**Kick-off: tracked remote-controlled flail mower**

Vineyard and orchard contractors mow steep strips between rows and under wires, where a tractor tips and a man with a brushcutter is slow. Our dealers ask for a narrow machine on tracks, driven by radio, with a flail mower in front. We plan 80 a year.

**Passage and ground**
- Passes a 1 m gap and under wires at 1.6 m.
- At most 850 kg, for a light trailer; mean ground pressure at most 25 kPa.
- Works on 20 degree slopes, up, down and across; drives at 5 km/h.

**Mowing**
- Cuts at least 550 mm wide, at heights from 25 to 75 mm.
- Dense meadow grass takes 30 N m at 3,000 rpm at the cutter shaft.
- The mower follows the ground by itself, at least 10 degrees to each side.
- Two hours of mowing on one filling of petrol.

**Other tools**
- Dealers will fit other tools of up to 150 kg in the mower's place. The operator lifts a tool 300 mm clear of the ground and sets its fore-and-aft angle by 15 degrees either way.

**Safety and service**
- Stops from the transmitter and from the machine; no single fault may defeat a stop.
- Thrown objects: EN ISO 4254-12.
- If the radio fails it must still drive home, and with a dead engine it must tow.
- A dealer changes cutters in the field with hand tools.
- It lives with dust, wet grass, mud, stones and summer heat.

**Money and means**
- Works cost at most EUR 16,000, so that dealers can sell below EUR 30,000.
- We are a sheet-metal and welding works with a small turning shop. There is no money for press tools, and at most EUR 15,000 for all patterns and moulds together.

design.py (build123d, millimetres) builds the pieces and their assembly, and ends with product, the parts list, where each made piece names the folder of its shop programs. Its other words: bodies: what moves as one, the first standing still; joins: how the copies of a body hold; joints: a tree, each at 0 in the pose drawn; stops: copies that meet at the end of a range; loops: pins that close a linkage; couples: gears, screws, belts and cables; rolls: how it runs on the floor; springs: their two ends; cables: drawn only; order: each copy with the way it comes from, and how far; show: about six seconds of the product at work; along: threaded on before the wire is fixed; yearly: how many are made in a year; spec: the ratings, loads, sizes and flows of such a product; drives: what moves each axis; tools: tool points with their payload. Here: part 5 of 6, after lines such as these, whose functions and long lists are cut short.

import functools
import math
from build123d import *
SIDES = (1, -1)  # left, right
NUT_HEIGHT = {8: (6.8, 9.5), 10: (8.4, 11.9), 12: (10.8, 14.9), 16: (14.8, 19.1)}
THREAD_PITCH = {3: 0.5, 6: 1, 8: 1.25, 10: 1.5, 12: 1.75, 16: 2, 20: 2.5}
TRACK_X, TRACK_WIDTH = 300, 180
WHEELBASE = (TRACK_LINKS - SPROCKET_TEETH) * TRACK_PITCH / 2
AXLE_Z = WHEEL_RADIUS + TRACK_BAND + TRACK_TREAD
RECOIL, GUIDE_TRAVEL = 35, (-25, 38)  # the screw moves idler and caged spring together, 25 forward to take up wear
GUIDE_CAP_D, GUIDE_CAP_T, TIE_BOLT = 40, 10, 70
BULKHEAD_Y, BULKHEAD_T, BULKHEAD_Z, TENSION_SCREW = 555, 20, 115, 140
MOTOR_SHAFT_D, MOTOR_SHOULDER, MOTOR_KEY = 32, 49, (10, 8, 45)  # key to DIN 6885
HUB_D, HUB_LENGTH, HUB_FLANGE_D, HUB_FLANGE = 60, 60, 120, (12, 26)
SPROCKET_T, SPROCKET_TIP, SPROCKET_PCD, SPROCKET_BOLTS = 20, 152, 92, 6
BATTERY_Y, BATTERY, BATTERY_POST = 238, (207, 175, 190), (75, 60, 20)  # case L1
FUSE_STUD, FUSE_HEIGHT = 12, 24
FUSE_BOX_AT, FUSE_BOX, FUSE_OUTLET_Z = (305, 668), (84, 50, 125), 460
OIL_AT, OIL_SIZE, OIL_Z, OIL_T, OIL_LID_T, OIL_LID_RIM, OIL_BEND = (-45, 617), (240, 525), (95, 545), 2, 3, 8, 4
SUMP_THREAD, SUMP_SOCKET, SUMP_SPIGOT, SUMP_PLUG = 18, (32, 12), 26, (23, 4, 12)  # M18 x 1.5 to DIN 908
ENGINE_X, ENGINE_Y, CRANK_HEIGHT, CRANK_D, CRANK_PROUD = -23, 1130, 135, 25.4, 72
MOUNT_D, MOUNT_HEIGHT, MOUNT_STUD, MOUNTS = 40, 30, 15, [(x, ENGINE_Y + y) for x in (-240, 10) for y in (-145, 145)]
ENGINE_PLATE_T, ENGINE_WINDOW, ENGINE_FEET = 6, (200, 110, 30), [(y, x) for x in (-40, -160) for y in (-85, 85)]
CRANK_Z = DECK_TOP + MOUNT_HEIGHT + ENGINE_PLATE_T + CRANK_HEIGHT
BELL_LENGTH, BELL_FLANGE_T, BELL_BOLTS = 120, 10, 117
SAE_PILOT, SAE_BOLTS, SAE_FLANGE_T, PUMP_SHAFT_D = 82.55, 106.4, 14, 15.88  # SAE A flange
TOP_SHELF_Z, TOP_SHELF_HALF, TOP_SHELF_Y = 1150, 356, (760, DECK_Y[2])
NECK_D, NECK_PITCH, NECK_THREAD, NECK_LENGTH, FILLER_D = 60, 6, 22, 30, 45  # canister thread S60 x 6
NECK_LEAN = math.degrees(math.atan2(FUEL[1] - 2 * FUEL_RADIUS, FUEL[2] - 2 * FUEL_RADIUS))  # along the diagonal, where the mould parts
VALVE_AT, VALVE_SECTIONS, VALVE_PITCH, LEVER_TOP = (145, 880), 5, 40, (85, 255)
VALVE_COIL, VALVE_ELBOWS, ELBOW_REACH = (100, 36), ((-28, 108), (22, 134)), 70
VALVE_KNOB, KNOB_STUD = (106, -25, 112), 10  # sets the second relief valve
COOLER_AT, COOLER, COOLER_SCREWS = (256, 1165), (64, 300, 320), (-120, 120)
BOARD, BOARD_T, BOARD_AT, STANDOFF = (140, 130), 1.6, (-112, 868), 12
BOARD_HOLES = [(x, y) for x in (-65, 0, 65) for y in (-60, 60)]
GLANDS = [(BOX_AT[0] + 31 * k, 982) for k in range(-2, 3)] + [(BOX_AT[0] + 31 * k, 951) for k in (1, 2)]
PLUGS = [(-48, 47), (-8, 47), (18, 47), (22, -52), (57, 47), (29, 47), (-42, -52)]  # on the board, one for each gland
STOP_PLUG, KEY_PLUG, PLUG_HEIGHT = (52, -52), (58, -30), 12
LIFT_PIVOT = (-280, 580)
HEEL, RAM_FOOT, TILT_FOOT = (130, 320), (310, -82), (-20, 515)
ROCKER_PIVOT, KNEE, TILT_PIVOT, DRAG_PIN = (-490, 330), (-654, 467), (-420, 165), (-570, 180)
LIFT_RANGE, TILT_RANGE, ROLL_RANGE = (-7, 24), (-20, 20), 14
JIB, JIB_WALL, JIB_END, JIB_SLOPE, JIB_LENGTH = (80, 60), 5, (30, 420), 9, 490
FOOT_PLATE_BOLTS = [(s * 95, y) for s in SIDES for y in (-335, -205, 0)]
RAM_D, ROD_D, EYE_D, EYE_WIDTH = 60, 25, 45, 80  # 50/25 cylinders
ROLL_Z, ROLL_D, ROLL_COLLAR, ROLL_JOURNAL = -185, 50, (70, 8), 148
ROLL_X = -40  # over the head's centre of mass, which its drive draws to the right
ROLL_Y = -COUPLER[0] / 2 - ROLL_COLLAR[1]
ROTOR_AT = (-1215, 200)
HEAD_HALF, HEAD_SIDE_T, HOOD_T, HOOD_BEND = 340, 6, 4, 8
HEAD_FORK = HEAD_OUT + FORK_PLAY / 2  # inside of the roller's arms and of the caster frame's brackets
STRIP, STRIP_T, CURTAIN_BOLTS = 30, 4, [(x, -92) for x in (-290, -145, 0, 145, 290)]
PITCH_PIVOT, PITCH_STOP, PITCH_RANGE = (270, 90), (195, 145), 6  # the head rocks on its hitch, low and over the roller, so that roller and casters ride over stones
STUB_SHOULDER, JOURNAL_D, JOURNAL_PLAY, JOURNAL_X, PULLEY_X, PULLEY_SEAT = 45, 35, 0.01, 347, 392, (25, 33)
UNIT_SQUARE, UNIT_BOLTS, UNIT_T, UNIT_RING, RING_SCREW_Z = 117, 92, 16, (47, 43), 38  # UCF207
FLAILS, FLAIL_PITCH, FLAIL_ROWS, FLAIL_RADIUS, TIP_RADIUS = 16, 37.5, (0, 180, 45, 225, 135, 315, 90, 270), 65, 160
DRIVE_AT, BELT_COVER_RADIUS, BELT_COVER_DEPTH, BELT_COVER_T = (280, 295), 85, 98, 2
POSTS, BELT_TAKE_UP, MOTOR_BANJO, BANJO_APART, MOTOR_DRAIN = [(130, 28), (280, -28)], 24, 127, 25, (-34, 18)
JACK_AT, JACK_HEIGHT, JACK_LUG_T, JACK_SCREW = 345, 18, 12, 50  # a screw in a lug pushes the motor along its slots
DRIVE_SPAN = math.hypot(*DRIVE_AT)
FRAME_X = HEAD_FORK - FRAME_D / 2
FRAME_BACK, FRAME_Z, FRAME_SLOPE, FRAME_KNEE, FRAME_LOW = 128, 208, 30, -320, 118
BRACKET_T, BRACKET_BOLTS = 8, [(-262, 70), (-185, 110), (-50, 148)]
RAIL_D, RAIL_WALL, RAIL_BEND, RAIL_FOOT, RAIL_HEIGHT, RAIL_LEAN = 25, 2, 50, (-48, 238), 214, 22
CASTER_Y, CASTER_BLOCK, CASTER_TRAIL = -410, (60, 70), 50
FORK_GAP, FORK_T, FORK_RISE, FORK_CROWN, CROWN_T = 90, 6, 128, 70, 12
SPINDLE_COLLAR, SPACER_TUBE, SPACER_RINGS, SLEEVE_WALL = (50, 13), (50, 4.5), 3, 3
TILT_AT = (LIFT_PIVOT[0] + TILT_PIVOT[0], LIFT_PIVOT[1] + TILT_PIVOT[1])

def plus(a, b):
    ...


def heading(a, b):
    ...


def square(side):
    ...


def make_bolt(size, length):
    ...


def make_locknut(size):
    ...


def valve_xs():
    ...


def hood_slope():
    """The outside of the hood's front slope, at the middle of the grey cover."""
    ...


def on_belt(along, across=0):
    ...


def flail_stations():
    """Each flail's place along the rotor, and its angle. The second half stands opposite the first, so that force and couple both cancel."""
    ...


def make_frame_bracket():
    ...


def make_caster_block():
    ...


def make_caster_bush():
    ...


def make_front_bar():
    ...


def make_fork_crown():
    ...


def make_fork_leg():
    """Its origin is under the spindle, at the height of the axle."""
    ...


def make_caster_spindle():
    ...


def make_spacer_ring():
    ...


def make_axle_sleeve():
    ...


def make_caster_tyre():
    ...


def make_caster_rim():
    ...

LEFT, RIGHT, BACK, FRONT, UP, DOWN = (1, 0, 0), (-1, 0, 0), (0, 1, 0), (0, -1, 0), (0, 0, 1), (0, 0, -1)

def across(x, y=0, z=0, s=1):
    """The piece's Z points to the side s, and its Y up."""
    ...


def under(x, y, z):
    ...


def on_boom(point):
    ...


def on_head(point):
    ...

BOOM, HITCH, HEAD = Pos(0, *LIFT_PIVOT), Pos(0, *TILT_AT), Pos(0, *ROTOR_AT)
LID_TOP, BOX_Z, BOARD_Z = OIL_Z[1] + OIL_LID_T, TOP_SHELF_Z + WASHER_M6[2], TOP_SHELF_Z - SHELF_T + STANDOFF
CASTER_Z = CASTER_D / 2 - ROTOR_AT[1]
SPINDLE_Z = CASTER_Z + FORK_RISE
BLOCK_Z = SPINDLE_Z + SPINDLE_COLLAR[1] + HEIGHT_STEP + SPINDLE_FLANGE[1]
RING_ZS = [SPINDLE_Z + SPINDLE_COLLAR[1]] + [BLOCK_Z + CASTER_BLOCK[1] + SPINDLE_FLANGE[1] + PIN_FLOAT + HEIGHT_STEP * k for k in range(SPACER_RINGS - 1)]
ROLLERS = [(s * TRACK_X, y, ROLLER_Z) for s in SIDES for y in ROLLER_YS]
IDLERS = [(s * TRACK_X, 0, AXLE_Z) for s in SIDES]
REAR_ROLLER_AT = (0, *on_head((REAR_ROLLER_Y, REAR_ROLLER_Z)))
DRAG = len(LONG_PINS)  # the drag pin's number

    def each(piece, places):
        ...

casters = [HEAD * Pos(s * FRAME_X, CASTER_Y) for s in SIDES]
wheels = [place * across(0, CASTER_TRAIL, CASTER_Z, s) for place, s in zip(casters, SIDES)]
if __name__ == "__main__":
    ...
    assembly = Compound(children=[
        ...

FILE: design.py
        *each(make_frame_bracket(), [HEAD * across(s * (HEAD_FORK + BRACKET_T / 2)) for s in SIDES]),  # Frame bracket
        *each(make_bolt(10, 30), [HEAD * across(s * (HEAD_FORK + BRACKET_T), *at, s) for s in SIDES for at in BRACKET_BOLTS]),  # Bracket bolt
        *each(make_locknut(10), [HEAD * across(s * HEAD_HALF, *at, -s) for s in SIDES for at in BRACKET_BOLTS]),  # Bracket nut
        *each(make_caster_block(), [place * Pos(0, 0, BLOCK_Z) for place in casters]),  # Caster block
        HEAD * across(0, CASTER_Y, FRAME_LOW) * make_front_bar(),  # Front bar-1
        *each(make_caster_bush(), [place * end for place in casters for end in (under(0, 0, BLOCK_Z), Pos(0, 0, BLOCK_Z + CASTER_BLOCK[1]))]),  # Caster bush
        *each(make_fork_crown(), [place * Pos(0, 0, SPINDLE_Z) for place in casters]),  # Fork crown
        *each(make_fork_leg(), [place * across(k * (FORK_GAP + FORK_T) / 2, 0, CASTER_Z) for place in casters for k in SIDES]),  # Fork leg
        *each(make_caster_spindle(), [place * Pos(0, 0, SPINDLE_Z) for place in casters]),  # Caster spindle
        *each(make_spacer_ring(), [place * Pos(0, 0, z) for place in casters for z in RING_ZS]),  # Spacer ring
        *each(make_axle_sleeve(), wheels),  # Axle sleeve
        *each(make_caster_tyre(), wheels),  # Caster tyre
        *each(make_caster_rim(), wheels),  # Caster rim
        *each(make_bolt(12, 120), [place * under(0, 0, -FORK_GAP / 2 - FORK_T) for place in wheels]),  # Caster bolt
        *each(make_locknut(12), [place * Pos(0, 0, FORK_GAP / 2 + FORK_T) for place in wheels]),  # Caster nut
    ])


# Pieces

S235, S355, C45, BRONZE = "mild steel S235", "structural steel S355", "steel C45", "phosphor bronze"
PALE, RED, BLACK, GREY, GREEN, BROWN = "#dcdde3 paint", "#d8262e paint", "#2a2a2d paint", "#8b8d96 paint", "#2f7d4b paint", "#7d5a58 paint"
ZINC, RUBBER = "zinc steel", "black rubber"


def made(material, finish, *names, folder=None):
    return {name: {"folder": folder or name.lower().replace(" ", "_"), "material": material, "finish": finish} for name in names}


def standard(size, *names):
    return {name: {"bought": size} for name in names}


def unit(bought, finish, grams, material="steel", threads=()):
    return {"bought": bought, "finish": finish, "material": material, "grams": grams, "threads": list(threads)}


def thread(size, start, end, male=False, pitch=None):
    return {"male": male, "d": size, "pitch": pitch or THREAD_PITCH[size], "from": start, "to": end}


def locknuts(size, grams, *names):
    nut = unit(f"hexagon locknut ISO 7040 M{size}, class 10", ZINC, grams, threads=[thread(size, (0, 0, 0), (0, 0, NUT_HEIGHT[size][1]))])
    return dict.fromkeys(names, nut)


WHEEL_MOTOR = "hydraulic orbital wheel motor 200 cm3, 175 bar, with spring-applied brake"
V_TWIN = "V-twin petrol engine 20 kW at 3600 rpm, with fuel injection, electronic governor, starter, fuel pump and 12 V 30 A alternator"
PUMP = "tandem pump, SAE A: load-sensing variable piston pump 12 cm3 with case drain G3/8, gear pump 11 cm3, common inlet elbow for hose of bore 50"
VALVES = "five-section proportional valve bank, 12 V coils 1.5 A: four load-sensing, flow-sharing sections and one open-centre section, two inlets with relief valves, hand override"
LIFT_CYLINDER = "double-acting hydraulic cylinder 50/25 x 145, 160 bar, with load-holding valve and normally shut float solenoid valve 12 V 1.5 A"
TILT_CYLINDER = "double-acting hydraulic cylinder 50/25 x 140, 160 bar, with load-holding valve"
FLAIL_MOTOR = "hydraulic gear motor 12 cm3, 200 bar, with outboard bearing and anti-cavitation valve"
WELD_NUT = unit("hexagon weld nut DIN 929 M8", "steel", 6, threads=[thread(8, (0, 0, -0.9), (0, 0, 6.5))])
NIPPLE = unit("grease nipple DIN 71412 A M8", ZINC, 5, threads=[thread(8, (0, 0, 0), (0, 0, -6), True)])
KNOB = unit("mushroom knob 32 with M6 insert", "black plastic", 15, "PA6", [thread(6, (0, 0, 0), (0, 0, 12))])
DRY_BUSH = "flanged bronze bush with graphite plugs"
BALL_BEARING = "sealed ball bearing 6204-2RS, 20 x 47 x 14"
FLANGE_UNIT, CASTER_WHEEL = "flange bearing unit UCF207", "puncture-proof wheel 220 x 80, bore 20"
SHAFT_END, FLAIL_SHAFT_END = MOTOR_SHOULDER + HUB_LENGTH - 2, PULLEY_X - HEAD_HALF + PULLEY_SEAT[1]

pieces = {
    **made(S235, PALE, "Battery tray", "Step plate", "Deck", "Hatch", "Track cover", "Hoop", "Guard foot", "Top shelf", "Tank shelf", "Shield post", "Grille", "Control cover", "Control end"),
    **made(S235, "#b9bac4 paint", "Left mesh panel", "Right mesh panel", "Panel rib", "Rear panel"),
    **made(S355, PALE, "Belly", "Belly hatch", "Chassis side", "Cross member", "Motor seat", "Tow eye", "Nose deck", "Frame plate", "Frame top", "Track slide", "Frame boss", "Cover boss"),
    **made(S355, PALE, "Boom cheek", "Front web", "Back web", "Pivot boss", "Nose plate", "Rocker", "Top link"),
    **made(S355, PALE, "Roll tube", "Headstock back", "Headstock front", "Headstock cheek"),
    **made(S355, PALE, "Headstock lug", folder="hitch_lug"),
    **made(S355, BLACK, "Beam lug", folder="hitch_lug"),
    **made(S355, BLACK, "Yoke arm", "Yoke plate", "Spring guide", "Guide cap", "Foot plate", "Boom lug", "Cylinder lug", "Jib", "Jib sleeve", "Link bar", "Link web"),
    **made(S355, BLACK, "Hitch beam", "Beam leg", "Rotor tube", "Free stub", "Drive stub", "Flail lug", "Rear roller", "Rear roller hub"),
    **made(S355, BLACK, "Caster frame", "Front bar", "Frame bracket", "Caster block", "Caster spindle", "Fork crown", "Fork leg"),
    **made(S235, BLACK, "Engine plate", "Push rail", "Rail screen", "Curtain strip"),
    **made(S235, "#48484c paint", "Mesh cover"),
    **made(S235, GREY, "Inspection cover", "Skid", "Roller arm", "Tank strap"),
    **made(S355, GREEN, "Coupler box", "Coupler cap", "Coupler lug", "Roll pin", "Roll peg"),
    **made(S355, RED, "Left side plate", "Right side plate", "Cross tube", "Hitch rib", "Motor rib", "Cover post", "Jack lug"),
    **made(S235, RED, "Hood", "Apron", "Slot plate", "Wrap ring", "Belt cover", "Cover band"),
    **made(S235, BROWN, "Oil tank wall", "Outlet wall", "Oil tank floor", "Oil tank lid", "Oil tank ear", "Port flange"),
    **made(S235, "steel", "Oil tank baffle", "Dip pipe"),
    **made(S235, ZINC, "Heat shield", "Battery strap", "End washer", "Roll cap", "Spacer ring", "Axle sleeve"),
    **made(C45, ZINC, "Roller axle", "Idler axle", "Guide bush", "Spring seat", "Rear roller stub"),
    **made(C45, BLACK, "Track roller"),
    **made("ductile iron", BLACK, "Idler"),
    **made("wear steel 450 HB", BLACK, "Sprocket"),
    **made("alloy steel 42CrMo4", ZINC, "Long pin", "Short pin", "Drag pin", "Pitch bush", "Sprocket hub"),
    **made("case-hardening steel 16MnCr5", "steel", "Flail sleeve"),
    **made("alloy steel 42CrMo4", BLACK, "Hammer"),
    **made(BRONZE, "bronze", "Pivot bush", "Roll bush"),
    **made("spring steel", BLACK, "Recoil spring"),
    **made("HDPE", "#34363b plastic", "Fuel tank"),
    **made("rubber EPDM", RUBBER, "Curtain"),
    **made("rubber NBR", RUBBER, "Control gasket"),
    **made("FR4", "green plastic", "Valve board"),
    **standard("ISO7380 M6x10", "Inspection screw", "Mesh cover screw"),
    **standard("ISO7380 M6x12", "Hatch screw", "Panel screw", "Panel top screw", "Knob screw", "Rear panel screw", "Grille screw", "Strap screw", "Shield screw", "Shield post screw", "Fuel clip screw", "Control screw", "Radio screw", "Boom sensor screw"),
    **standard("ISO7380 M6x16", "Keeper screw", "Fuse box screw"),
    **standard("ISO4026 M6x6", "Ring screw"),
    **standard("ISO4017 M8x12", "Battery screw", "Lamp screw", "Belt cover screw"),
    **standard("ISO4017 M8x16", "Track cover screw", "Oil tank screw", "Mount screw", "Cooler screw", "Belly hatch screw", "Clip screw"),
    **standard("ISO4017 M8x20", "Filter screw"),
    **standard("ISO4017 M8x25", "Bell housing bolt", "Guard bolt"),
    **standard("ISO4017 M8x30", "Valve bolt", "Curtain screw"),
    **standard("ISO4017 M8x60", "Brake valve screw"),
    **standard("ISO4017 M10x20", "Roller screw", "Guide screw", "Pin screw", "Stub screw"),
    **standard("ISO4017 M10x25", "Shaft screw", "Engine bolt", "Skid bolt"),
    **standard("ISO4017 M10x30", "Pump bolt", "Arm bolt", "Bracket bolt"),
    **standard("ISO4017 M10x35", "Idler screw", "Sprocket bolt", "Flail motor bolt"),
    **standard("ISO4017 M12x25", "Foot plate bolt"),
    **standard("ISO4017 M12x30", "Frame bolt", "Wheel motor bolt"),
    **standard("ISO4017 M12x45", "Rib bolt", "Bearing bolt"),
    **standard("ISO4017 M12x65", "Flail bolt"),
    **standard("ISO4017 M12x120", "Caster bolt"),
    **standard("ISO4017 M16x35", "Roll screw"),
    **standard("ISO4017 M16x40", "Hitch bolt"),
    **standard("ISO4017 M16x60", "Top link bolt"),
    **standard("ISO4017 M16x130", "Jib bolt"),
    **standard(f"ISO4017 M20x{TENSION_SCREW}", "Tension screw"),
    **standard(f"ISO4762 M16x{TIE_BOLT}", "Tie bolt"),
    **locknuts(8, 6, "Guard nut", "Valve nut", "Curtain nut"),

    **standard("CLINCH M6", "Deck nut", "Top shelf nut", "Tank shelf nut", "Hood nut"),
    **standard("ISO7089 M6", "Gasket washer"),
    **locknuts(10, 12, "Flail motor nut", "Arm nut", "Skid nut", "Bracket nut"),
    **locknuts(12, 18, "Rib nut", "Flail nut", "Bearing nut", "Caster nut"),
    **locknuts(16, 40, "Jib nut", "Top link nut", "Hitch nut"),
    **standard("ISO4035 M20", "Tension nut"),
    **standard(f"ISO4017 M10x{JACK_SCREW}", "Jack screw"),
    **standard("ISO4035 M10", "Jack nut"),
    **standard("ISO4035 M16x1.5", "Gland nut"),
    **standard("ISO7045 M3x6", "Board screw"),
    **standard(f"STANDOFF M3x{STANDOFF}", "Standoff"),
    **standard("GLAND M16", "Gland"),
    "Bulkhead": {"folder": "bulkhead", "material": S355, "finish": PALE, "threads": [thread(20, (0, 0, 0), (0, 0, BULKHEAD_T))]},
    "Track": unit("rubber track 180 x 72 x 42 with steel cores", "#3a3838 rubber", 27000, "rubber"),
    "Inner ring": unit(BALL_BEARING, "steel", 40),
    "Outer ring": unit(BALL_BEARING, "steel", 70),
    "Wheel seal": unit("shaft seal with dust lip DIN 3760 AS 25 x 47 x 7, NBR", RUBBER, 14, "rubber"),
    "Seal ring": unit("hardened and ground inner ring LR 20 x 25 x 12.5", "steel", 16),
    "Wheel motor": unit(WHEEL_MOTOR, BLACK, 13500),
    "Wheel motor shaft": unit(WHEEL_MOTOR, "steel", 1000, threads=[thread(10, (0, 0, SHAFT_END), (0, 0, SHAFT_END - 22))]),
    "Hose grommet": unit("open EPDM grommet 100 x 73 for 2 mm sheet", RUBBER, 8, "rubber"),
    "Wire grommet": unit("open EPDM grommet 60 x 22 for 2 mm sheet", RUBBER, 4, "rubber"),
    "Deck grommet": unit("open EPDM grommet 70 x 40 for 5 mm sheet", RUBBER, 6, "rubber"),
    "Shelf grommet": unit("open EPDM grommet 50 x 24 for 3 mm sheet", RUBBER, 3, "rubber"),
    "Fuel grommet": unit("open NBR grommet, bore 10, for a 14 hole in 2 mm sheet", RUBBER, 1, "rubber"),
    "Fuel clip": unit("rubber-lined hose clip 9 with M6 stand-off", ZINC, 25, threads=[thread(6, (0, 0, 0), (0, 0, 12))]),
    "Deck weld nut": WELD_NUT,
    "Belly weld nut": WELD_NUT,
    "Hose clip": unit("rubber-lined hose clip 72 with foot", BLACK, 170),
    "Main fuse": unit("battery terminal fuse 125 A slow, M8, with cover", "red plastic", 60, "PA6", [thread(8, (0, 0, 0), (0, 0, FUSE_STUD + 1))]),
    "Drain elbow": unit("weld-on elbow G3/8 with dip pipe 14 x 2 x 200", BROWN, 190),
    "Outlet elbow": unit("weld-on 90 degree bend 50 x 2 with hose tail", BROWN, 400),
    "Sump socket": unit("weld-on socket M18 x 1.5", BROWN, 55, threads=[thread(SUMP_THREAD, (0, 0, -OIL_T), (0, 0, SUMP_SOCKET[1]), pitch=1.5)]),
    "Sump plug": unit("magnetic drain plug DIN 908 M18 x 1.5 with captive NBR seal", ZINC, 30, threads=[thread(SUMP_THREAD, (0, 0, 0), (0, 0, -SUMP_PLUG[2]), True, 1.5)]),
    "Fuel pick-up": unit("fuel pick-up pipe with elbow, anti-siphon valve, strainer and NBR sealing bush", RUBBER, 60, "rubber"),
    "Link bush": unit(f"{DRY_BUSH}, 25 x 30 x 20", "bronze", 45, "bronze"),
    "Caster bush": unit(f"{DRY_BUSH}, 40 x 46 x 20", "bronze", 85, "bronze"),
    "Hub key": unit("parallel key DIN 6885 A 10 x 8 x 45", "steel", 27),
    "Pulley key": unit("parallel key DIN 6885 A 8 x 7 x 25", "steel", 10),
    "Battery": unit("lead-acid starter battery 12 V 45 Ah, case L1, with post clamps", "black plastic", 12000, "PP", [thread(8, *[(-BATTERY_POST[0], BATTERY_POST[1], BATTERY[2] + BATTERY_POST[2] + z) for z in (0, FUSE_STUD)], True)]),
    "Isolator": unit("battery isolator switch 12 V 150 A, 22 mm", "red plastic", 120, "PA6", [thread(22, (0, 0, 0), (0, 0, -20), True, 1.5)]),
    "Stop button": unit("emergency stop button 22 mm, two opening contacts, 16 A", "#d8262e plastic", 90, "PA6", [thread(22, (0, 0, 0), (0, 0, -20), True, 1.5)]),
    "Key switch": unit("two-pole key switch 22 mm, off, radio, hand and sprung start, 12 V 10 A, IP65", "black plastic", 90, "PA6", [thread(22, (0, 0, 0), (0, 0, -20), True, 1.5)]),
    "Switch nut": unit("switch lock nut M22 x 1.5", "black plastic", 4, "PA6", [thread(22, (0, 0, 0), (0, 0, 6), pitch=1.5)]),
    "Fuse box": unit("sealed fuse and relay box 12 V, IP67, with starter and fan relays and two ignition relays in series", "#dcdde3 plastic", 580, "PA6"),
    "Brake valve": unit("overcentre and brake-release valve block for two wheel motors, with hand pump and bypass for towing", PALE, 3300, "aluminium"),
    "Return filter": unit("tank-top return filter 100 L/min with O-ring, filler, breather and dipstick", BLACK, 1300, "aluminium"),
    "Engine mount": unit("rubber bobbin mount 40 x 30, M8", RUBBER, 90, "rubber", [thread(8, (0, 0, 0), (0, 0, -MOUNT_STUD), True), thread(8, (0, 0, MOUNT_HEIGHT), (0, 0, MOUNT_HEIGHT - 13))]),
    "Engine": unit(V_TWIN, "#3c3d40 paint", 42000, "aluminium", [thread(8, (*at, 0), (*at, -20)) for at in square(BELL_BOLTS)] + [thread(10, (y, -CRANK_HEIGHT, x), (y, 24 - CRANK_HEIGHT, x)) for y, x in ENGINE_FEET]),
    "Air cleaner": unit(V_TWIN, "black plastic", 1500, "PP"),
    "Muffler": unit(V_TWIN, "blackened steel", 3500),
    "Crankshaft": unit(V_TWIN, "steel", 330),
    "Coupling": unit("jaw coupling size 28, keyed bores 25.4 and 15.88", "steel", 1400),
    "Bell housing": unit("bell housing, engine face to SAE A", "aluminium", 1800, "aluminium", [thread(10, (s * SAE_BOLTS / 2, 0, BELL_LENGTH), (s * SAE_BOLTS / 2, 0, BELL_LENGTH - 19)) for s in SIDES]),
    "Pump": unit(PUMP, "aluminium", 11000, "aluminium"),
    "Pump shaft": unit(PUMP, "steel", 110),
    "Fuel cap": unit("screw fuel cap S60 x 6 with NBR seal and roll-over vent", "#dcdde3 plastic", 60, "PA6", [thread(NECK_D, (0, 0, 0), (0, 0, -NECK_THREAD), pitch=NECK_PITCH)]),
    "Filler neck": unit("spin-weld filler neck S60 x 6, HDPE", "#34363b plastic", 40, "HDPE", [thread(NECK_D, (0, 0, NECK_LENGTH), (0, 0, 5), True, NECK_PITCH)]),
    "Strap liner": unit("self-adhesive NBR sponge strip 36 x 4", RUBBER, 20, "foam"),
    "Oil cooler": unit("oil cooler 7 kW with oil temperature sensor and guarded fan 12 V 80 W", "aluminium", 6500, "aluminium", [thread(8, (0, y, 0), (0, y, -18)) for y in COOLER_SCREWS]),
    "Valve bank": unit(VALVES, "#a9a9b8 paint", 17000, "cast iron", [thread(8, (x, 66, 92), (x, 66, 77)) for x in valve_xs()] + [thread(6, VALVE_KNOB, plus(VALVE_KNOB, (0, 0, KNOB_STUD)), True)]),
    "Valve lever": unit("valve hand lever M8 with ball knob", BLACK, 110, threads=[thread(8, (0, 0, 0), (0, 0, -12), True)]),
    "Panel knob": KNOB,
    "Valve knob": KNOB,
    "Receiver": unit("2.4 GHz radio receiver 12 V 3 W, IP67, with serial output and two stop contacts", "#55565c plastic", 600, "PA6"),
    "Tilt sensor": unit("two-axis tilt sensor 12 V 0.3 W, IP67", "#55565c plastic", 90, "PA6"),
    "Work lamp": unit("LED work lamp 12 V 10 W", "white plastic", 300, "aluminium"),
    "Boom sensor": unit("one-axis tilt sensor for upright mounting, 12 V 0.3 W, IP67", "#55565c plastic", 90, "PA6"),
    "Grease nipple": NIPPLE,
    "Roll nipple": NIPPLE,
    "Lift cylinder": unit(LIFT_CYLINDER, PALE, 4200),
    "Lift rod": unit(LIFT_CYLINDER, "chrome", 1900),
    "Tilt cylinder": unit(TILT_CYLINDER, "#77736f paint", 4400),
    "Tilt rod": unit(TILT_CYLINDER, "chrome", 2600),
    "Rotor bearing": unit(FLANGE_UNIT, RED, 1200, "cast iron"),
    "Rotor bearing ring": unit(FLANGE_UNIT, "steel", 260, threads=[thread(6, (0, UNIT_RING[0] / 2, RING_SCREW_Z), (0, JOURNAL_D / 2, RING_SCREW_Z))]),
    "Bearing cap": unit("push-in end cap for UCF207", "#d8262e plastic", 30, "PP"),
    "Flail motor": unit(FLAIL_MOTOR, "white paint", 4200, "aluminium"),
    "Flail motor shaft": unit(FLAIL_MOTOR, "steel", 600, threads=[thread(10, (0, 0, FLAIL_SHAFT_END), (0, 0, FLAIL_SHAFT_END - 22))]),
    "Pulley": unit("V-belt pulley SPA 125, three grooves, webbed, hub 35 long, bore 25", "blackened steel", 2300, "cast iron"),
    "Belt": unit("banded cogged V-belt 3 x XPA 1207", RUBBER, 495, "rubber"),
    "Caster tyre": unit(CASTER_WHEEL, RUBBER, 1500, "rubber"),
    "Caster rim": unit(CASTER_WHEEL, "#c9cacf paint", 900),
}


# Bodies, joins and joints; side 1 is the left, side 2 the right


def some(name, *numbers):
    return [f"{name}-{n}" for n in numbers]


def lot(name, size, which=1):
    """The copies of one of several equal sets."""
    return some(name, *range(size * (which - 1) + 1, size * which + 1))


def ones(number, *names):
    return [f"{name}-{number}" for name in names]


def in_wheel(number):
    return lot("Outer ring", 2, number) + lot("Wheel seal", 2, number)


def on_axle(number):
    return lot("Inner ring", 2, number) + lot("Seal ring", 2, number)


def pin_set(number):
    pin = f"Long pin-{number}" if number < DRAG else "Drag pin-1" if number == DRAG else f"Short pin-{number - DRAG}"
    return [pin, f"End washer-{number + 6}", *ones(number, "Pin screw", "Keeper screw")] + [f"Grease nipple-{number - (number > DRAG)}"] * (number != DRAG)


def joined(how, first, second):
    return [[a, b, how] for a in first for b in second]


def hinge(name, on, moves, at, axis=LEFT, **more):
    return {"name": name, "type": "hinge", "on": on, "moves": moves, "at": at, "axis": axis, **more}


HANDS = list(zip((1, 2), ("left", "right"), SIDES))
FLAIL_NUMBERS, ROLLER_NUMBERS = range(1, FLAILS + 1), range(1, len(ROLLERS) + 1)
BOOM_WELDMENT = lot("Boom cheek", 2) + ones(1, "Front web", "Back web", "Pivot boss")
HEADSTOCK = ones(1, "Roll tube", "Headstock back", "Headstock front") + lot("Headstock cheek", 2) + lot("Headstock lug", 2)
HEAD_SIDES, OIL_WALLS = ones(1, "Left side plate", "Right side plate"), ones(1, "Outlet wall", "Oil tank wall")
HITCH_PAIRS, HITCH_FOURS = ["Roll bush", "Top link bolt", "Top link nut", "Hitch bolt", "Hitch nut", "Beam leg"], ["Beam lug", "Pitch bush", "Rib bolt", "Rib nut"]
HEAD_PAIRS = ["Hitch rib", "Motor rib", "Cover post", "Slot plate", "Wrap ring", "Rotor bearing", "Flail motor bolt", "Flail motor nut", "Cover band",
              "Belt cover screw", "Rear roller stub", "Roller arm", "Stub screw", "Skid", "Frame bracket", "Caster block", "Curtain"]
HEAD_FOURS = ["Arm bolt", "Arm nut", "Skid bolt", "Skid nut", "Caster bush"]

bodies = {
    "chassis": ["Belly-1"],
    "crank": ones(1, "Crankshaft", "Coupling", "Pump shaft"),
    "boom": BOOM_WELDMENT + some("Pivot boss", 2, 3) + lot("Pivot bush", 6) + lot("Nose plate", 2) + ones(1, "Jib", "Work lamp", "Lamp screw", "Boom sensor") + lot("Boom sensor screw", 2)
    + lot("Jib sleeve", 4) + lot("Jib bolt", 4) + lot("Jib nut", 4) + pin_set(7) + pin_set(8),
    "lift barrel": ["Lift cylinder-1"],
    "lift rod": ["Lift rod-1"],
    "tilt barrel": ["Tilt cylinder-1"],
    "tilt rod": ["Tilt rod-1"],
    "rocker": lot("Rocker", 2) + pin_set(2) + pin_set(4),
    "link": lot("Link bar", 2) + ["Link web-1"] + lot("Link bush", 4),
    "coupler": ones(1, "Coupler box", "Roll pin", "Roll peg", "Roll cap", "Roll screw") + lot("Coupler cap", 2) + lot("Coupler lug", 2) + pin_set(3) + pin_set(5),
    "headstock": HEADSTOCK + ones(1, "Roll nipple", "Top link", "Hitch beam") + [copy for name in HITCH_PAIRS for copy in lot(name, 2)] + [copy for name in HITCH_FOURS for copy in lot(name, 4)],
    "head": HEAD_SIDES + ones(1, "Cross tube", "Jack lug", "Jack screw", "Jack nut", "Rail screen", "Front bar") + lot("Bracket bolt", 6) + lot("Bracket nut", 6)
    + ones(1, "Hood", "Apron", "Curtain strip", "Inspection cover", "Mesh cover", "Bearing cap", "Flail motor", "Belt", "Belt cover", "Caster frame", "Push rail")
    + [copy for name in HEAD_PAIRS for copy in lot(name, 2)] + [copy for name in HEAD_FOURS for copy in lot(name, 4)]
    + lot("Curtain screw", 5) + lot("Curtain nut", 5) + lot("Hood nut", 9) + lot("Inspection screw", 6) + lot("Mesh cover screw", 3) + lot("Bearing bolt", 8) + lot("Bearing nut", 8) + lot("Inner ring", 2, 11),
    "rotor": ones(1, "Rotor tube", "Free stub", "Drive stub", "Pulley", "Pulley key") + ones(3, "End washer", "Shaft screw") + lot("Rotor bearing ring", 2) + lot("Ring screw", 2)
    + lot("Flail lug", 2 * FLAILS) + lot("Flail sleeve", FLAILS) + lot("Flail bolt", FLAILS) + lot("Flail nut", FLAILS),
    "motor pulley": ["Flail motor shaft-1"] + ones(2, "Pulley", "Pulley key") + ones(4, "End washer", "Shaft screw"),
    "rear roller": ["Rear roller-1"] + lot("Rear roller hub", 2) + in_wheel(11),
    **{f"hammer {n}": [f"Hammer-{n}"] for n in FLAIL_NUMBERS},
    **{f"roller {n}": [f"Track roller-{n}"] + in_wheel(n) for n in ROLLER_NUMBERS},
}

joins = [  # welds are MAG fillets
    *joined("weld", lot("Chassis side", 2), ones(1, "Belly", "Nose deck", "Step plate", "Deck")),
    *joined("weld", ["Step plate-1"], ones(1, "Nose deck", "Deck")),
    *joined("weld", lot("Cross member", 2), ["Belly-1"] + lot("Chassis side", 2)),
    *joined("weld", ["Belly-1"], ["Battery tray-1"] + lot("Belly weld nut", 6)),
    *joined("weld", ["Deck-1"], lot("Deck weld nut", 10)),
    *[join for sheet, count in (("Deck", 15), ("Top shelf", 15), ("Tank shelf", 7), ("Hood", 9)) for join in joined("press", [f"{sheet}-1"], lot(f"{sheet} nut", count))],
    *joined("weld", OIL_WALLS, ones(1, "Oil tank floor", "Oil tank lid")),
    *joined("weld", ["Oil tank lid-1"], ["Port flange-1"] + lot("Drain elbow", 2)),
    *joined("weld", ["Outlet wall-1"], ones(1, "Oil tank wall", "Dip pipe")),
    *joined("weld", ["Dip pipe-1"], ["Outlet elbow-1"]),  # butt-welded
    *joined("weld", ["Oil tank floor-1"], lot("Oil tank baffle", 2) + ["Sump socket-1"]),
    *joined("weld", ["Top shelf-1"], lot("Hoop", 2)),
    *joined("weld", ["Control cover-1"], lot("Control end", 2)),
    *joined("weld", ["Tank shelf-1"], ["Hoop-1"]),
    *joined("weld", ones(1, "Top shelf", "Tank shelf"), lot("Shield post", 2)),
    *joined("weld", ["Hoop-1"], some("Guard foot", 1, 3)),
    *joined("weld", ["Hoop-2"], some("Guard foot", 2, 4)),
    *joined("press", ["Top shelf-1"], lot("Standoff", len(BOARD_HOLES))),
    *joined("press", ["Fuel tank-1"], ["Fuel pick-up-1"]),
    *joined("weld", ["Fuel tank-1"], ["Filler neck-1"]),  # spin-welded
    *joined("snap", ["Grille-1"], ones(1, "Hose grommet", "Wire grommet")),
    *joined("snap", ["Deck-1"], ["Deck grommet-1"]),
    *joined("snap", ["Top shelf-1"], ["Shelf grommet-1"]),
    *joined("snap", ["Heat shield-1"], ["Fuel grommet-1"]),
    *joined("weld", ["Foot plate-1"], lot("Boom lug", 2) + lot("Cylinder lug", 2)),
    *joined("weld", lot("Boom cheek", 2), BOOM_WELDMENT[2:]),
    *joined("weld", lot("Nose plate", 2), some("Pivot boss", 2, 3)),
    *[join for n in (1, 2, 3) for join in joined("press", [f"Pivot boss-{n}"], lot("Pivot bush", 2, n))],
    *joined("weld", ["Jib-1"], lot("Jib sleeve", 4)),
    *joined("weld", ["Link web-1"], lot("Link bar", 2)),
    *joined("weld", ["Coupler box-1"], ones(1, "Roll pin", "Roll peg") + lot("Coupler cap", 2) + lot("Coupler lug", 2)),
    *joined("weld", ones(1, "Headstock back", "Headstock front"), ["Roll tube-1"] + lot("Headstock cheek", 2)),
    *joined("weld", ["Headstock front-1"], lot("Headstock lug", 2)),
    *joined("press", ["Roll tube-1"], lot("Roll bush", 2)),
    *joined("weld", ["Hitch beam-1"], lot("Beam leg", 2) + lot("Beam lug", 4)),
    *joined("weld", HEAD_SIDES, ones(1, "Hood", "Apron", "Cross tube")),
    *joined("weld", ["Hood-1"], ["Cross tube-1"]),
    *joined("weld", ones(1, "Hood", "Cross tube"), lot("Hitch rib", 2)),
    *joined("weld", ["Right side plate-1"], lot("Motor rib", 2) + lot("Cover post", 2) + ["Jack lug-1"]),
    *joined("weld", ["Belt cover-1"], lot("Cover band", 2)),
    *joined("weld", ["Rotor tube-1"], ones(1, "Free stub", "Drive stub") + lot("Flail lug", 2 * FLAILS)),
    *joined("press", ["Rotor bearing-1"], ["Bearing cap-1"]),
    *joined("weld", ["Rear roller-1"], lot("Rear roller hub", 2)),
    *joined("weld", lot("Frame bracket", 2), ones(1, "Caster frame", "Push rail")),
    *joined("weld", ones(1, "Caster frame", "Front bar"), lot("Caster block", 2)),
    *joined("weld", ["Push rail-1"], ["Rail screen-1"]),
    *[join for n in ROLLER_NUMBERS for join in joined("press", [f"Track roller-{n}"], in_wheel(n)) + joined("press", [f"Roller axle-{n}"], on_axle(n))],
]

joints = [
    hinge("engine", "chassis", "crank", (ENGINE_X, ENGINE_Y, CRANK_Z)),
    hinge("lift", "chassis", "boom", (0, *LIFT_PIVOT), RIGHT, range=LIFT_RANGE),
    hinge("lift barrel", "chassis", "lift barrel", (0, *on_boom(RAM_FOOT))),
    {"name": "lift stroke", "type": "slide", "on": "lift barrel", "moves": "lift rod", "at": (0, *on_boom(HEEL)), "axis": (0, *polar(1, heading(RAM_FOOT, HEEL)))},
    hinge("tilt", "boom", "coupler", (0, *TILT_AT), RIGHT, range=TILT_RANGE),
    hinge("rocker", "boom", "rocker", (0, *on_boom(ROCKER_PIVOT))),
    hinge("link", "rocker", "link", (0, *on_boom(KNEE))),
    hinge("tilt barrel", "boom", "tilt barrel", (0, *on_boom(TILT_FOOT))),
    {"name": "tilt stroke", "type": "slide", "on": "tilt barrel", "moves": "tilt rod", "at": (0, *on_boom(KNEE)), "axis": (0, *polar(1, heading(TILT_FOOT, KNEE)))},
    hinge("head roll", "coupler", "headstock", (ROLL_X, *plus(TILT_AT, (ROLL_Y, ROLL_Z))), BACK, range=(-ROLL_RANGE, ROLL_RANGE), holds_by="load", after={"lift": LIFT_RANGE[1]}),
    hinge("head pitch", "headstock", "head", (0, *on_head(PITCH_PIVOT)), RIGHT, range=(-PITCH_RANGE, PITCH_RANGE), holds_by="load", after={"lift": LIFT_RANGE[1]}),
    hinge("flail motor", "head", "motor pulley", (-PULLEY_X, *on_head(DRIVE_AT)), RIGHT),
    hinge("rotor", "head", "rotor", (0, *ROTOR_AT), RIGHT),
    hinge("rear roller", "head", "rear roller", REAR_ROLLER_AT),
    *[hinge(f"flail {n}", "rotor", f"hammer {n}", (x, *on_head(polar(FLAIL_RADIUS, 180 - angle))), slack=True) for n, (x, angle) in zip(FLAIL_NUMBERS, flail_stations())],
    *[hinge(f"roller {n}", "chassis", f"roller {n}", at) for n, at in zip(ROLLER_NUMBERS, ROLLERS)],
]

for n, hand, s in HANDS:
    plates = lot("Frame plate", 2, n)
    bodies[f"{hand} sprocket"] = ones(n, "Wheel motor shaft", "Hub key", "Sprocket hub", "Sprocket", "End washer", "Shaft screw") + lot("Sprocket bolt", SPROCKET_BOLTS, n)
    bodies[f"{hand} yoke"] = ones(n, "Yoke plate", "Spring guide", "Guide cap", "Recoil spring", "Idler axle") + lot("Guide bush", 4, n) + on_axle(8 + n) + [copy for name in ("Yoke arm", "Idler screw", "Guide screw") for copy in lot(name, 2, n)]
    bodies[f"{hand} idler"] = [f"Idler-{n}"] + in_wheel(8 + n)
    bodies[f"{hand} fork"] = ones(n, "Fork crown", "Caster spindle", "Axle sleeve", "Caster bolt", "Caster nut") + lot("Fork leg", 2, n) + ones(4 + n, "End washer", "Shaft screw") + lot("Spacer ring", SPACER_RINGS, n)
    bodies[f"{hand} caster"] = ones(n, "Caster tyre", "Caster rim")
    joins += [
        *joined("weld", [f"Chassis side-{n}"], [f"Motor seat-{n}"] + lot("Tow eye", 2, n)),
        *joined("weld", plates, ones(n, "Frame top", "Bulkhead")),
        *joined("weld", [f"Frame top-{n}"], ones(n, "Track slide", "Bulkhead")),
        *joined("weld", plates[:1], lot("Cover boss", 4, n)),
        *joined("weld", plates[1:], lot("Frame boss", 4, n)),
        *joined("weld", [f"Yoke plate-{n}"], lot("Yoke arm", 2, n) + [f"Spring guide-{n}"]),
        *joined("weld", [f"Spring guide-{n}"], [f"Guide cap-{n}"]),
        *joined("press", [f"Idler-{n}"], in_wheel(8 + n)),
        *joined("press", [f"Idler axle-{n}"], on_axle(8 + n)),
        *joined("weld", [OIL_WALLS[n - 1]], lot("Oil tank ear", 2, n) + [f"Oil tank baffle-{n}"]),
        *joined("glue", [f"Tank strap-{n}"], [f"Strap liner-{n}"]),
        *joined("weld", [f"{hand.title()} mesh panel-1"], lot("Panel rib", 2, n)),
        *joined("press", [f"Link bar-{n}"], some("Link bush", n, 2 + n)),
        *joined("weld", [f"Slot plate-{n}"], [f"Wrap ring-{n}"]),
        *joined("press", [f"Rear roller hub-{n}"], ones(20 + n, "Outer ring", "Wheel seal")),
        *joined("press", [f"Rear roller stub-{n}"], [f"Inner ring-{20 + n}"]),
        *joined("press", [f"Caster block-{n}"], lot("Caster bush", 2, n)),
        *joined("weld", [f"Caster block-{n}"], [f"Frame bracket-{n}"]),
        *joined("weld", [f"Fork crown-{n}"], [f"Caster spindle-{n}"] + lot("Fork leg", 2, n)),
    ]
    joints += [
        hinge(f"{hand} track", "chassis", f"{hand} sprocket", (s * TRACK_X, WHEELBASE, AXLE_Z)),
        {"name": f"{hand} recoil", "type": "slide", "on": "chassis", "moves": f"{hand} yoke", "at": IDLERS[n - 1], "axis": BACK, "range": (0, RECOIL)},
        hinge(f"{hand} idler", f"{hand} yoke", f"{hand} idler", IDLERS[n - 1]),
        hinge(f"{hand} swivel", "head", f"{hand} fork", (s * FRAME_X, *on_head((CASTER_Y, BLOCK_Z))), UP),
        hinge(f"{hand} caster", f"{hand} fork", f"{hand} caster", (s * FRAME_X, *on_head((CASTER_Y + CASTER_TRAIL, CASTER_Z)))),
    ]


# Order of assembly


def put(copies, way=UP, travel=150):
    return {"put": [copies] if isinstance(copies, str) else copies, "from": way, "travel": travel}


def led(copies, *path):
    """A way of several straight moves, from the place outward."""
    return {"put": [copies] if isinstance(copies, str) else copies, "path": path}


def group(name, *steps):
    return {"group": name, "steps": list(steps)}


def sideways(name, size, travel, inward=False):
    """Two steps: the left set from the left and the right set from the right, or each from the inside."""
    return [put(lot(name, size, n), (-s if inward else s, 0, 0), travel) for n, _, s in HANDS]


def bolted(name, size, travel):
    return sideways(f"{name} bolt", size, travel) + sideways(f"{name} nut", size, 22, inward=True)


def clinched(sheet, *sets):
    """A sheet's clinch nuts, as so many from each side."""
    steps, first = [], 1
    for count, way in sets:
        steps.append(put(some(f"{sheet} nut", *range(first, first + count)), way, 10))
        first += count
    return steps


def bearing(number, way):
    return put(ones(number, "Inner ring", "Outer ring"), way, 35)


def wheel_group(name, wheel, axle, number):
    faces = [(2 * number - 1, LEFT), (2 * number, RIGHT)]
    return group(name, put(wheel), put(axle, LEFT, 130), *[step for n, way in faces for step in (bearing(n, way), put(f"Seal ring-{n}", way, 25), put(f"Wheel seal-{n}", way, 25))])


def pinned(number):
    pin, washer, screw, keeper, *nipple = pin_set(number)
    return [put(pin, LEFT, 150), put([keeper, *nipple], LEFT, 25), put(washer, RIGHT, 20), put(screw, RIGHT, 25)]


def bushed(*numbers, name="Pivot bush"):
    return [put([f"{name}-{2 * n - k}" for n in numbers], way, 30) for k, way in ((1, LEFT), (0, RIGHT))]


def track_unit(n, hand, s):
    out, inside, rollers = (s, 0, 0), (-s, 0, 0), range(4 * n - 3, 4 * n + 1)
    outer, inner = lot("Frame plate", 2, n)

    def both_faces(name, numbers, travel):
        return [put([f"{name}-{2 * r - k}" for r in numbers], way, travel) for k, way in ((1, LEFT), (0, RIGHT))]

    return [
        *[wheel_group(f"roller {r}", f"Track roller-{r}", f"Roller axle-{r}", r) for r in rollers],
        wheel_group(f"{hand} idler", f"Idler-{n}", f"Idler axle-{n}", 8 + n),
        group(
            f"{hand} yoke",
            put(f"Yoke plate-{n}"), put(f"Spring guide-{n}", BACK), put(f"Guide cap-{n}", BACK), *both_faces("Yoke arm", [n], 50),
            put(f"Recoil spring-{n}", BACK, 260), put(f"Spring seat-{n}", BACK), put(f"Tie bolt-{n}", FRONT, 500),  # the spring is squeezed in a press for its tie bolt
            put(f"@{hand} idler", FRONT, 200),
        ),
        group(f"{hand} tensioner", put(f"Tension screw-{n}"), put(f"Tension nut-{n}", FRONT, 120)),
        group(
            f"{hand} track frame",
            put(inner), put(f"Bulkhead-{n}", out), put(f"Frame top-{n}"), put(f"Track slide-{n}"), put(outer, out), put(lot("Frame boss", 4, n), inside, 30), put(lot("Cover boss", 4, n), out, 30),
            put(f"@{hand} tensioner", BACK, 500), put(f"@{hand} yoke", FRONT, 560),
            *both_faces("Guide bush", (2 * n - 1, 2 * n), 20), *both_faces("Idler screw", [n], 40), *both_faces("Guide screw", [n], 30),
            *[put(f"@roller {r}", DOWN, 120) for r in rollers], *both_faces("Roller screw", rollers, 25),
        ),
        put(f"@{hand} track frame", out, 300),
        led(lot("Frame bolt", 2, 2 * n - 1), (-s * 100, 0, 0), (0, 0, 500)), led(lot("Frame bolt", 2, 2 * n), (-s * 190, 0, 0), (0, 0, 500)),
        put(ones(n, "Wheel motor", "Wheel motor shaft"), out, 400), put(lot("Wheel motor bolt", 4, n), out, 35), put(f"Hub key-{n}", (0, s, 0), 12),
        put(f"Sprocket hub-{n}", out, 100), put(f"Sprocket-{n}", out, 100), put(lot("Sprocket bolt", SPROCKET_BOLTS, n), out, 40), put(f"End washer-{n}", out, 30), put(f"Shaft screw-{n}", out, 30),
        {"put": [f"Track-{n}"], "in_place": "wound"},  # an endless band, levered on with the tension screw backed off
        put(f"Track cover-{n}", out, 60), put(lot("Track cover screw", 4, n), out, 20),
    ]


def caster_unit(n, hand, s):
    rings = lot("Spacer ring", SPACER_RINGS, n)
    return [
        group(f"{hand} wheel", put(ones(n, "Caster tyre", "Caster rim")), put(f"Axle sleeve-{n}", LEFT, 100)),
        group(
            f"{hand} caster",
            put(f"Fork crown-{n}"), put(f"Caster spindle-{n}", UP, 30), put(f"Fork leg-{2 * n - 1}", LEFT, 30), put(f"Fork leg-{2 * n}", RIGHT, 30),
            put(rings[0]), put(f"@{hand} wheel", DOWN), put(f"Caster bolt-{n}", (-s, 0, 0), 125), put(f"Caster nut-{n}", (s, 0, 0), 25),
        ),
        put(f"@{hand} caster", DOWN, 140), *[put(ring, UP, 60) for ring in rings[1:]], put(f"End washer-{4 + n}", UP, 20), put(f"Shaft screw-{4 + n}", UP, 30),
    ]


def flail_steps():
    """Each bolt goes in from the rotor's middle, so a hammer can be changed under the hood."""
    lugs, hammers = [], []
    for n, (x, angle) in zip(FLAIL_NUMBERS, flail_stations()):
        way, s = (0, *polar(150, 180 - angle)), math.copysign(1, x)
        lugs.append(led(lot("Flail lug", 2, n), way))
        hammers += [group(f"flail {n}", put(f"Hammer-{n}"), put(f"Flail sleeve-{n}", LEFT, 35)), led(f"@flail {n}", way)]
        hammers += [led(f"Flail bolt-{n}", (-s * 76, 0, 0), way), led(f"Flail nut-{n}", (s * 20, 0, 0), way)]
    return lugs + hammers


def bearing_bolt_steps():
    """From inside the hood; the upper bolts come round the rotor's tube on the side that the end flail leaves free."""
    steps = []
    for n, (s, y, z) in enumerate([(s, *at) for s in SIDES for at in square(UNIT_BOLTS)], 1):
        around = [(0, 0, 20), (0, (-100 if s > 0 > y else 100) - y, 0)] if z > 0 else []
        steps.append(led(f"Bearing bolt-{n}", (-s * 47, 0, 0), *around, (0, 0, -400)))
    return steps


UNDER_HOOP = [(0, 0, 35), (0, -400, 0)]
SLOPE_UP, ALONG_JIB = tuple(hood_slope().z_dir), (0, *polar(-1, JIB_SLOPE))

order = [
    group("deck", put("Deck-1"), *clinched("Deck", (8, DOWN), (2, RIGHT), (2, LEFT), (3, FRONT)), put(lot("Deck weld nut", 10), DOWN, 10)),
    put("Belly-1"), put(["Battery tray-1"] + lot("Belly weld nut", 6) + lot("Cross member", 2), UP, 400), *sideways("Chassis side", 1, 100), *sideways("Motor seat", 1, 50), *sideways("Tow eye", 2, 50),
    put("Step plate-1"), put("Nose deck-1"), put("@deck"),
    *[step for hand in HANDS for step in track_unit(*hand)],
    put("Belly hatch-1", DOWN, 20), put(lot("Belly hatch screw", 6), DOWN, 20),
    put("Isolator-1", UP, 60), led("Switch nut-1", (0, 0, -100), (100, 200, 0), (0, 0, 300)),
    put("Battery-1", UP, 320), put("Main fuse-1", UP, 100), put("Battery strap-1", UP, 320), put(lot("Battery screw", 2), UP, 20),
    put("Hatch-1"), put(lot("Hatch screw", 4), UP, 20),
    group(
        "oil tank",
        put("Oil tank floor-1"), put("Sump socket-1", DOWN), put(lot("Oil tank baffle", 2)), put("Outlet wall-1", LEFT, 250), put("Dip pipe-1", RIGHT, 60), put("Oil tank wall-1", RIGHT, 250),
        *sideways("Oil tank ear", 2, 50), put("Outlet elbow-1", LEFT, 50), put("Oil tank lid-1"), put(["Port flange-1"] + lot("Drain elbow", 2), UP, 220),
        put("Return filter-1", UP, 200), put(lot("Filter screw", 2), UP, 20), put("Sump plug-1", DOWN, 20),
    ),
    put("@oil tank", UP, 320), put(lot("Oil tank screw", 4), UP, 20),
    put(ones(1, "Brake valve", "Fuse box")), put(lot("Brake valve screw", 2) + lot("Fuse box screw", 2), UP, 130), put(lot("Engine mount", 4) + ["Deck grommet-1"], UP, 20),
    group(
        "power unit",
        put(ones(1, "Engine", "Air cleaner", "Muffler", "Crankshaft")), put("Engine plate-1", DOWN), put(lot("Engine bolt", 4), DOWN, 30), put("Coupling-1", LEFT, 60),
        put("Bell housing-1", LEFT), put(lot("Bell housing bolt", 4), LEFT, 30), put(ones(1, "Pump", "Pump shaft"), LEFT), put(lot("Pump bolt", 2), LEFT, 250),
    ),
    put("@power unit"), led(some("Mount screw", 1, 3), (0, 0, 17), (0, -70, 0), (0, 0, 600)), led(some("Mount screw", 2, 4), (0, 0, 17), (0, 0, 30), (0, 300, 0)),
    group("control cover", put("Control cover-1"), put("Control end-1", BACK, 20), put("Control end-2", FRONT, 20), put(ones(1, "Stop button", "Key switch"), UP, 60), put(some("Switch nut", 2, 3), DOWN, 130)),
    group("tank shelf", put("Tank shelf-1"), *clinched("Tank shelf", (2, DOWN), (2, BACK), (3, FRONT))),
    group(
        "guard",
        put("Top shelf-1"), *clinched("Top shelf", (12, DOWN), (3, FRONT)), put(lot("Hoop", 2), UP, 800), put(lot("Shield post", 2), DOWN, 30), put("@tank shelf", DOWN, 420), put(lot("Guard foot", 4), DOWN, 30),
        led(lot("Standoff", len(BOARD_HOLES)), (0, 0, -60), (0, -400, 0)), put(lot("Gland", len(GLANDS)), DOWN, 900), put(lot("Gland nut", len(GLANDS)) + ["Shelf grommet-1"], UP, 20),
        put("Oil cooler-1", DOWN, 380), put(lot("Cooler screw", 2), UP, 20),
        led("Valve bank-1", (0, 0, 48), (0, -400, 0)), put(lot("Valve bolt", 4), UP, 300), led(lot("Valve nut", 4), (0, 0, -60), (0, -400, 0)), put(lot("Valve lever", VALVE_SECTIONS) + ["Valve knob-1"], UP, 300),
        led("Valve board-1", *UNDER_HOOP), led(lot("Board screw", len(BOARD_HOLES)), *UNDER_HOOP), led("Control gasket-1", *UNDER_HOOP), led(lot("Gasket washer", 4), *UNDER_HOOP), led("@control cover", *UNDER_HOOP), led(lot("Control screw", 4), *UNDER_HOOP),
        put("Receiver-1", UP, 300), led("Tilt sensor-1", *UNDER_HOOP), put(lot("Radio screw", 2), UP, 300), led(lot("Radio screw", 2, 2), *UNDER_HOOP),
    ),
    put("@guard", UP, 500),
    *[led(lot(name, 4, n), (0, 0, rise), (s * 200, 0, 0)) for name, rise in (("Guard bolt", 70), ("Guard nut", -20)) for n, _, s in HANDS],
    put("Grille-1", UP, 20), put(lot("Grille screw", 2), UP, 20), put(ones(1, "Hose grommet", "Wire grommet"), FRONT, 10),
    *[group(f"{hand} strap", put(f"Strap liner-{n}"), put(f"Tank strap-{n}", UP, 300)) for n, hand, _ in HANDS],
    group("fuel tank", put("Fuel tank-1"), put("Fuel pick-up-1", UP, 240), *[put(copy, (0, *polar(1, 90 + NECK_LEAN)), 30) for copy in ones(1, "Filler neck", "Fuel cap")], put("@left strap", UP, 300), put("@right strap", UP, 300)),
    put("@fuel tank", FRONT, 250), put(some("Strap screw", 1, 2), FRONT, 20), led(some("Strap screw", 3, 4), (0, 0, 100), (0, 600, 0)),
    group("heat shield", put("Heat shield-1"), put("Fuel grommet-1", FRONT, 10), put("Fuel clip-1", BACK, 20), put("Fuel clip screw-1", FRONT, 20)),
    led("@heat shield", (0, 20, 0), (700, 0, 0)), led(lot("Shield screw", 3) + lot("Shield post screw", 2), (0, 20, 0), (700, 0, 0)),
    put("Rear panel-1", BACK), put(lot("Rear panel screw", 6), BACK, 20),
    *[
        group(f"{hand} panel", put(f"{hand.title()} mesh panel-1"), put(lot("Panel rib", 2, n) + [f"Panel knob-{n}"], (s, 0, 0), 20), put(f"Knob screw-{n}", (-s, 0, 0), 50))
        for n, hand, s in HANDS
    ],
    put("@left panel", LEFT), put("@right panel", RIGHT), *sideways("Panel screw", 2, 20), put(lot("Panel top screw", 4), UP, 20),
    group("boom foot", put("Foot plate-1"), put(lot("Boom lug", 2) + lot("Cylinder lug", 2))),
    put("@boom foot"), put(lot("Foot plate bolt", len(FOOT_PLATE_BOLTS)), UP, 30), put("Hose clip-1"), put("Clip screw-1"),
    group("jib", put("Jib-1"), put(lot("Jib sleeve", 4), LEFT, 100)),
    group("nose", put("Nose plate-2"), put(some("Pivot boss", 2, 3), LEFT, 30), put("Nose plate-1", LEFT, 30), *bushed(2, 3)),
    group(
        "boom",
        put("Boom cheek-2"), put(BOOM_WELDMENT[2:], LEFT, 30), put("Boom cheek-1", LEFT, 30), *bushed(1),
        put("@jib", ALONG_JIB, 280), put("@nose", ALONG_JIB, 200), put(lot("Jib bolt", 4), LEFT, 125), put(lot("Jib nut", 4), RIGHT, 30), put("Work lamp-1", RIGHT, 40), put("Lamp screw-1", RIGHT, 15),
        put("Boom sensor-1", RIGHT, 40), put(lot("Boom sensor screw", 2), RIGHT, 60),
    ),
    put("@boom", UP, 150), *pinned(1),
    put(ones(1, "Lift cylinder", "Lift rod"), (0, *polar(1, heading(RAM_FOOT, HEEL) - 90)), 120), *pinned(6), *pinned(7),
    put(ones(1, "Tilt cylinder", "Tilt rod"), (0, -0.6, 0.8), 200), *pinned(8),
    group("link", put("Link web-1"), *sideways("Link bar", 1, 40), *bushed(1, 2, name="Link bush")),
    put("@link", FRONT, 100), *sideways("Rocker", 1, 40), *pinned(2), *pinned(4),
    group("coupler", put("Coupler box-1"), put(ones(1, "Roll pin", "Roll peg"), FRONT), *sideways("Coupler cap", 1, 30), put(lot("Coupler lug", 2))),
    put("@coupler", DOWN), *pinned(3), *pinned(5),
    group(
        "headstock",
        put("Roll tube-1"), put("Headstock back-1", BACK, 30), put("Headstock front-1", FRONT, 30), *sideways("Headstock cheek", 1, 40), put(lot("Headstock lug", 2), FRONT, 40),
        put("Roll bush-1", BACK, 45), put("Roll bush-2", FRONT, 45), put("Roll nipple-1"),
    ),
    put("@headstock", FRONT, 180), put("Roll cap-1", FRONT, 30), put("Roll screw-1", FRONT, 40),
    *[group(f"{hand} slot plate", put(f"Slot plate-{n}"), put(f"Wrap ring-{n}", (-s, 0, 0), 20)) for n, hand, s in HANDS],
    group(
        "rotor",
        put("Rotor tube-1"), put("Free stub-1", LEFT, 60), put("Drive stub-1", RIGHT, 60), *flail_steps(),
        put("@left slot plate", LEFT), put("@right slot plate", RIGHT),
    ),
    group(
        "rear roller",
        put("Rear roller-1"), *sideways("Rear roller hub", 1, 40), bearing(21, LEFT), bearing(22, RIGHT), put("Wheel seal-21", LEFT, 25), put("Wheel seal-22", RIGHT, 25), *sideways("Rear roller stub", 1, 35),
        *sideways("Roller arm", 1, 20), *sideways("Stub screw", 1, 25),
    ),
    group("hitch beam", put("Hitch beam-1"), *sideways("Beam leg", 1, 30), put(some("Beam lug", 1, 3), BACK, 40), put(some("Beam lug", 2, 4), UP, 40)),
    group(
        "caster frame",
        put("Caster frame-1"), put(lot("Caster block", 2), FRONT, 40), put("Front bar-1", FRONT, 60), *sideways("Frame bracket", 1, 30), put("Push rail-1"), put("Rail screen-1", (0, *polar(1, RAIL_LEAN)), 60),
        put(some("Caster bush", 1, 3), DOWN, 30), put(some("Caster bush", 2, 4), UP, 30),
    ),
    group("belt cover", put("Belt cover-1"), put("Cover band-1", LEFT, 30), put("Cover band-2", LEFT, 120)),

    group("jack screw", put("Jack screw-1"), put("Jack nut-1", (0, *on_belt(1)), 50)),
    group(
        "flail head",
        put("Hood-1"), *clinched("Hood", (6, tuple(-c for c in SLOPE_UP)), (3, DOWN)), put("Left side plate-1", LEFT), put("Apron-1", RIGHT, 700), put("Right side plate-1", RIGHT),
        put("Cross tube-1", BACK), put(lot("Hitch rib", 2), BACK), put(lot("Motor rib", 2), RIGHT, 30), put(lot("Cover post", 2) + ["Jack lug-1"], RIGHT, 30),
        put("Inspection cover-1", SLOPE_UP, 60), put(lot("Inspection screw", 6), SLOPE_UP, 15), put("@caster frame", FRONT, 500), *bolted("Bracket", len(BRACKET_BOLTS), 35),
        put("@rotor", DOWN, 350), *bearing_bolt_steps(),
        *[put(ones(n, "Rotor bearing", "Rotor bearing ring"), (s, 0, 0), 90) for n, _, s in HANDS], *sideways("Bearing nut", 4, 40),
        *[led(f"Ring screw-{n}", (0, 0, 10), (s * 100, 0, 0)) for n, _, s in HANDS], put("Bearing cap-1", LEFT, 30),
        put(ones(1, "Flail motor", "Flail motor shaft"), LEFT, 100), put(lot("Flail motor bolt", 2), LEFT, 40), put(lot("Flail motor nut", 2), RIGHT, 20), led("@jack screw", (0, *on_belt(-40)), (-150, 0, 0)),
        put(lot("Pulley key", 2), FRONT, 12), put(lot("Pulley", 2), RIGHT, 50), put(some("End washer", 3, 4), RIGHT, 20), put(some("Shaft screw", 3, 4), RIGHT, 30),
        {"put": ["Belt-1"], "in_place": "wound"},  # an endless belt, laid on with the motor slid forward
        put("@belt cover", RIGHT, 120), put(lot("Belt cover screw", 2), RIGHT, 20),
        put("@rear roller", DOWN, 200), *bolted("Arm", 2, 35), *sideways("Skid", 1, 40), *bolted("Skid", 2, 30),
        put("Curtain-1", DOWN, 150), put("Curtain-2", DOWN, 150), put("Curtain strip-1", DOWN, 150), put(lot("Curtain screw", len(CURTAIN_BOLTS)), FRONT, 30), put(lot("Curtain nut", len(CURTAIN_BOLTS)), BACK, 15),
        put("Mesh cover-1", UP, 60), put(lot("Mesh cover screw", 3), UP, 15),
        put("@hitch beam"), *sideways("Pitch bush", 2, 20), *bolted("Rib", 2, 50),
        *[step for hand in HANDS for step in caster_unit(*hand)],
    ),
    put("@flail head", FRONT, 300), *sideways("Hitch bolt", 1, 45), *[led(f"Hitch nut-{n}", (-s * 26, 0, 0), (0, 30, 0), (0, 0, -200), (s * 600, 0, 0)) for n, _, s in HANDS],
    put("Top link-1", FRONT, 80), put(lot("Top link bolt", 2), LEFT, 65), led(lot("Top link nut", 2), (-120, 0, 0), (0, 0, 800)),
]


# Hoses and cables are drawn without their crimped ends, ties and plugs

BLUE, NAVY, HOSE, WIRE, LIVE = "#1f7ae0 fabric", "#2b2c48 fabric", "#262628 rubber", "black plastic", "red plastic"


def cable(diameter, finish, *corners, bend=3.2):
    """Straight runs through corners (x, y, z) or (x, y, z, body), joined by bends of so many diameters, or as wide as there is room for."""
    points, carriers = [Vector(*c[:3]) for c in corners], [c[3] if len(c) > 3 else "chassis" for c in corners]
    ways = [(b - a).normalized() for a, b in zip(points, points[1:])]
    spread = [0] + [math.tan(math.radians(a.get_angle(b) / 2)) for a, b in zip(ways, ways[1:])] + [0]
    room = [0.96 * (b - a).length / (s + t or 1) for a, b, s, t in zip(points, points[1:], spread, spread[1:])]
    through = [(carriers[0], points[0], ways[0])]
    for k in range(1, len(points) - 1):
        run = spread[k] * min(bend * diameter, room[k - 1], room[k])
        through += [(carriers[k], points[k] - ways[k - 1] * run, ways[k - 1]), (carriers[k], points[k] + ways[k] * run, ways[k])]
    through.append((carriers[-1], points[-1], ways[-1]))
    return {"d": diameter, "finish": finish, "through": [[body, tuple(at), tuple(way)] for body, at, way in through]}


def beside(corners, x=0, y=0, z=0):
    return [(*plus(c, (x, y, z)), *c[3:]) for c in corners]


def from_valve(section, port, mouth):
    """Out of the low (0) or high (1) elbow of a section, to above a sleeve's mouth."""
    x, z = VALVE_AT[0] + valve_xs()[section], TOP_SHELF_Z + VALVE_ELBOWS[port][1]
    return [(x, VALVE_AT[1] - ELBOW_REACH, z), ((x + 2 * mouth[0]) / 3, mouth[1] + 25, z)]


def on_ram(foot, end, along, x=0, body=None):
    """A point on the line of a cylinder's banjo fittings."""
    way = heading(foot, end)
    return (x, *plus(plus(on_boom(foot), polar(along, way)), polar(RAM_D / 2 + 12, way - 90)), body)


def from_board(number, below=TOP_SHELF_Z - 70, rise=50):
    """From a plug on the valve board down through its gland."""
    plug, gland = plus(BOARD_AT, PLUGS[number]), GLANDS[number]
    return [(*plug, BOARD_Z + BOARD_T + PLUG_HEIGHT), (*plug, BOARD_Z + rise), (*gland, BOARD_Z + rise), (*gland, below)]


def from_fuse_box(way):
    x = FUSE_BOX_AT[0] - 33 + 9.5 * way
    return [(x, FUSE_BOX_AT[1] + FUSE_BOX[1] / 2, FUSE_OUTLET_Z), (x, 750, FUSE_OUTLET_Z)]


def to_flail_motor(side, port, end=13):
    return [(-140, -535 + 6 * side, 735 + 11 * side, "boom"), (-195, -680, 660 + 18 * side, "boom"), *[(port - HEAD_HALF, *on_head(on_belt(DRIVE_SPAN + along, BANJO_APART * side)), "head") for along in (150, end)]]
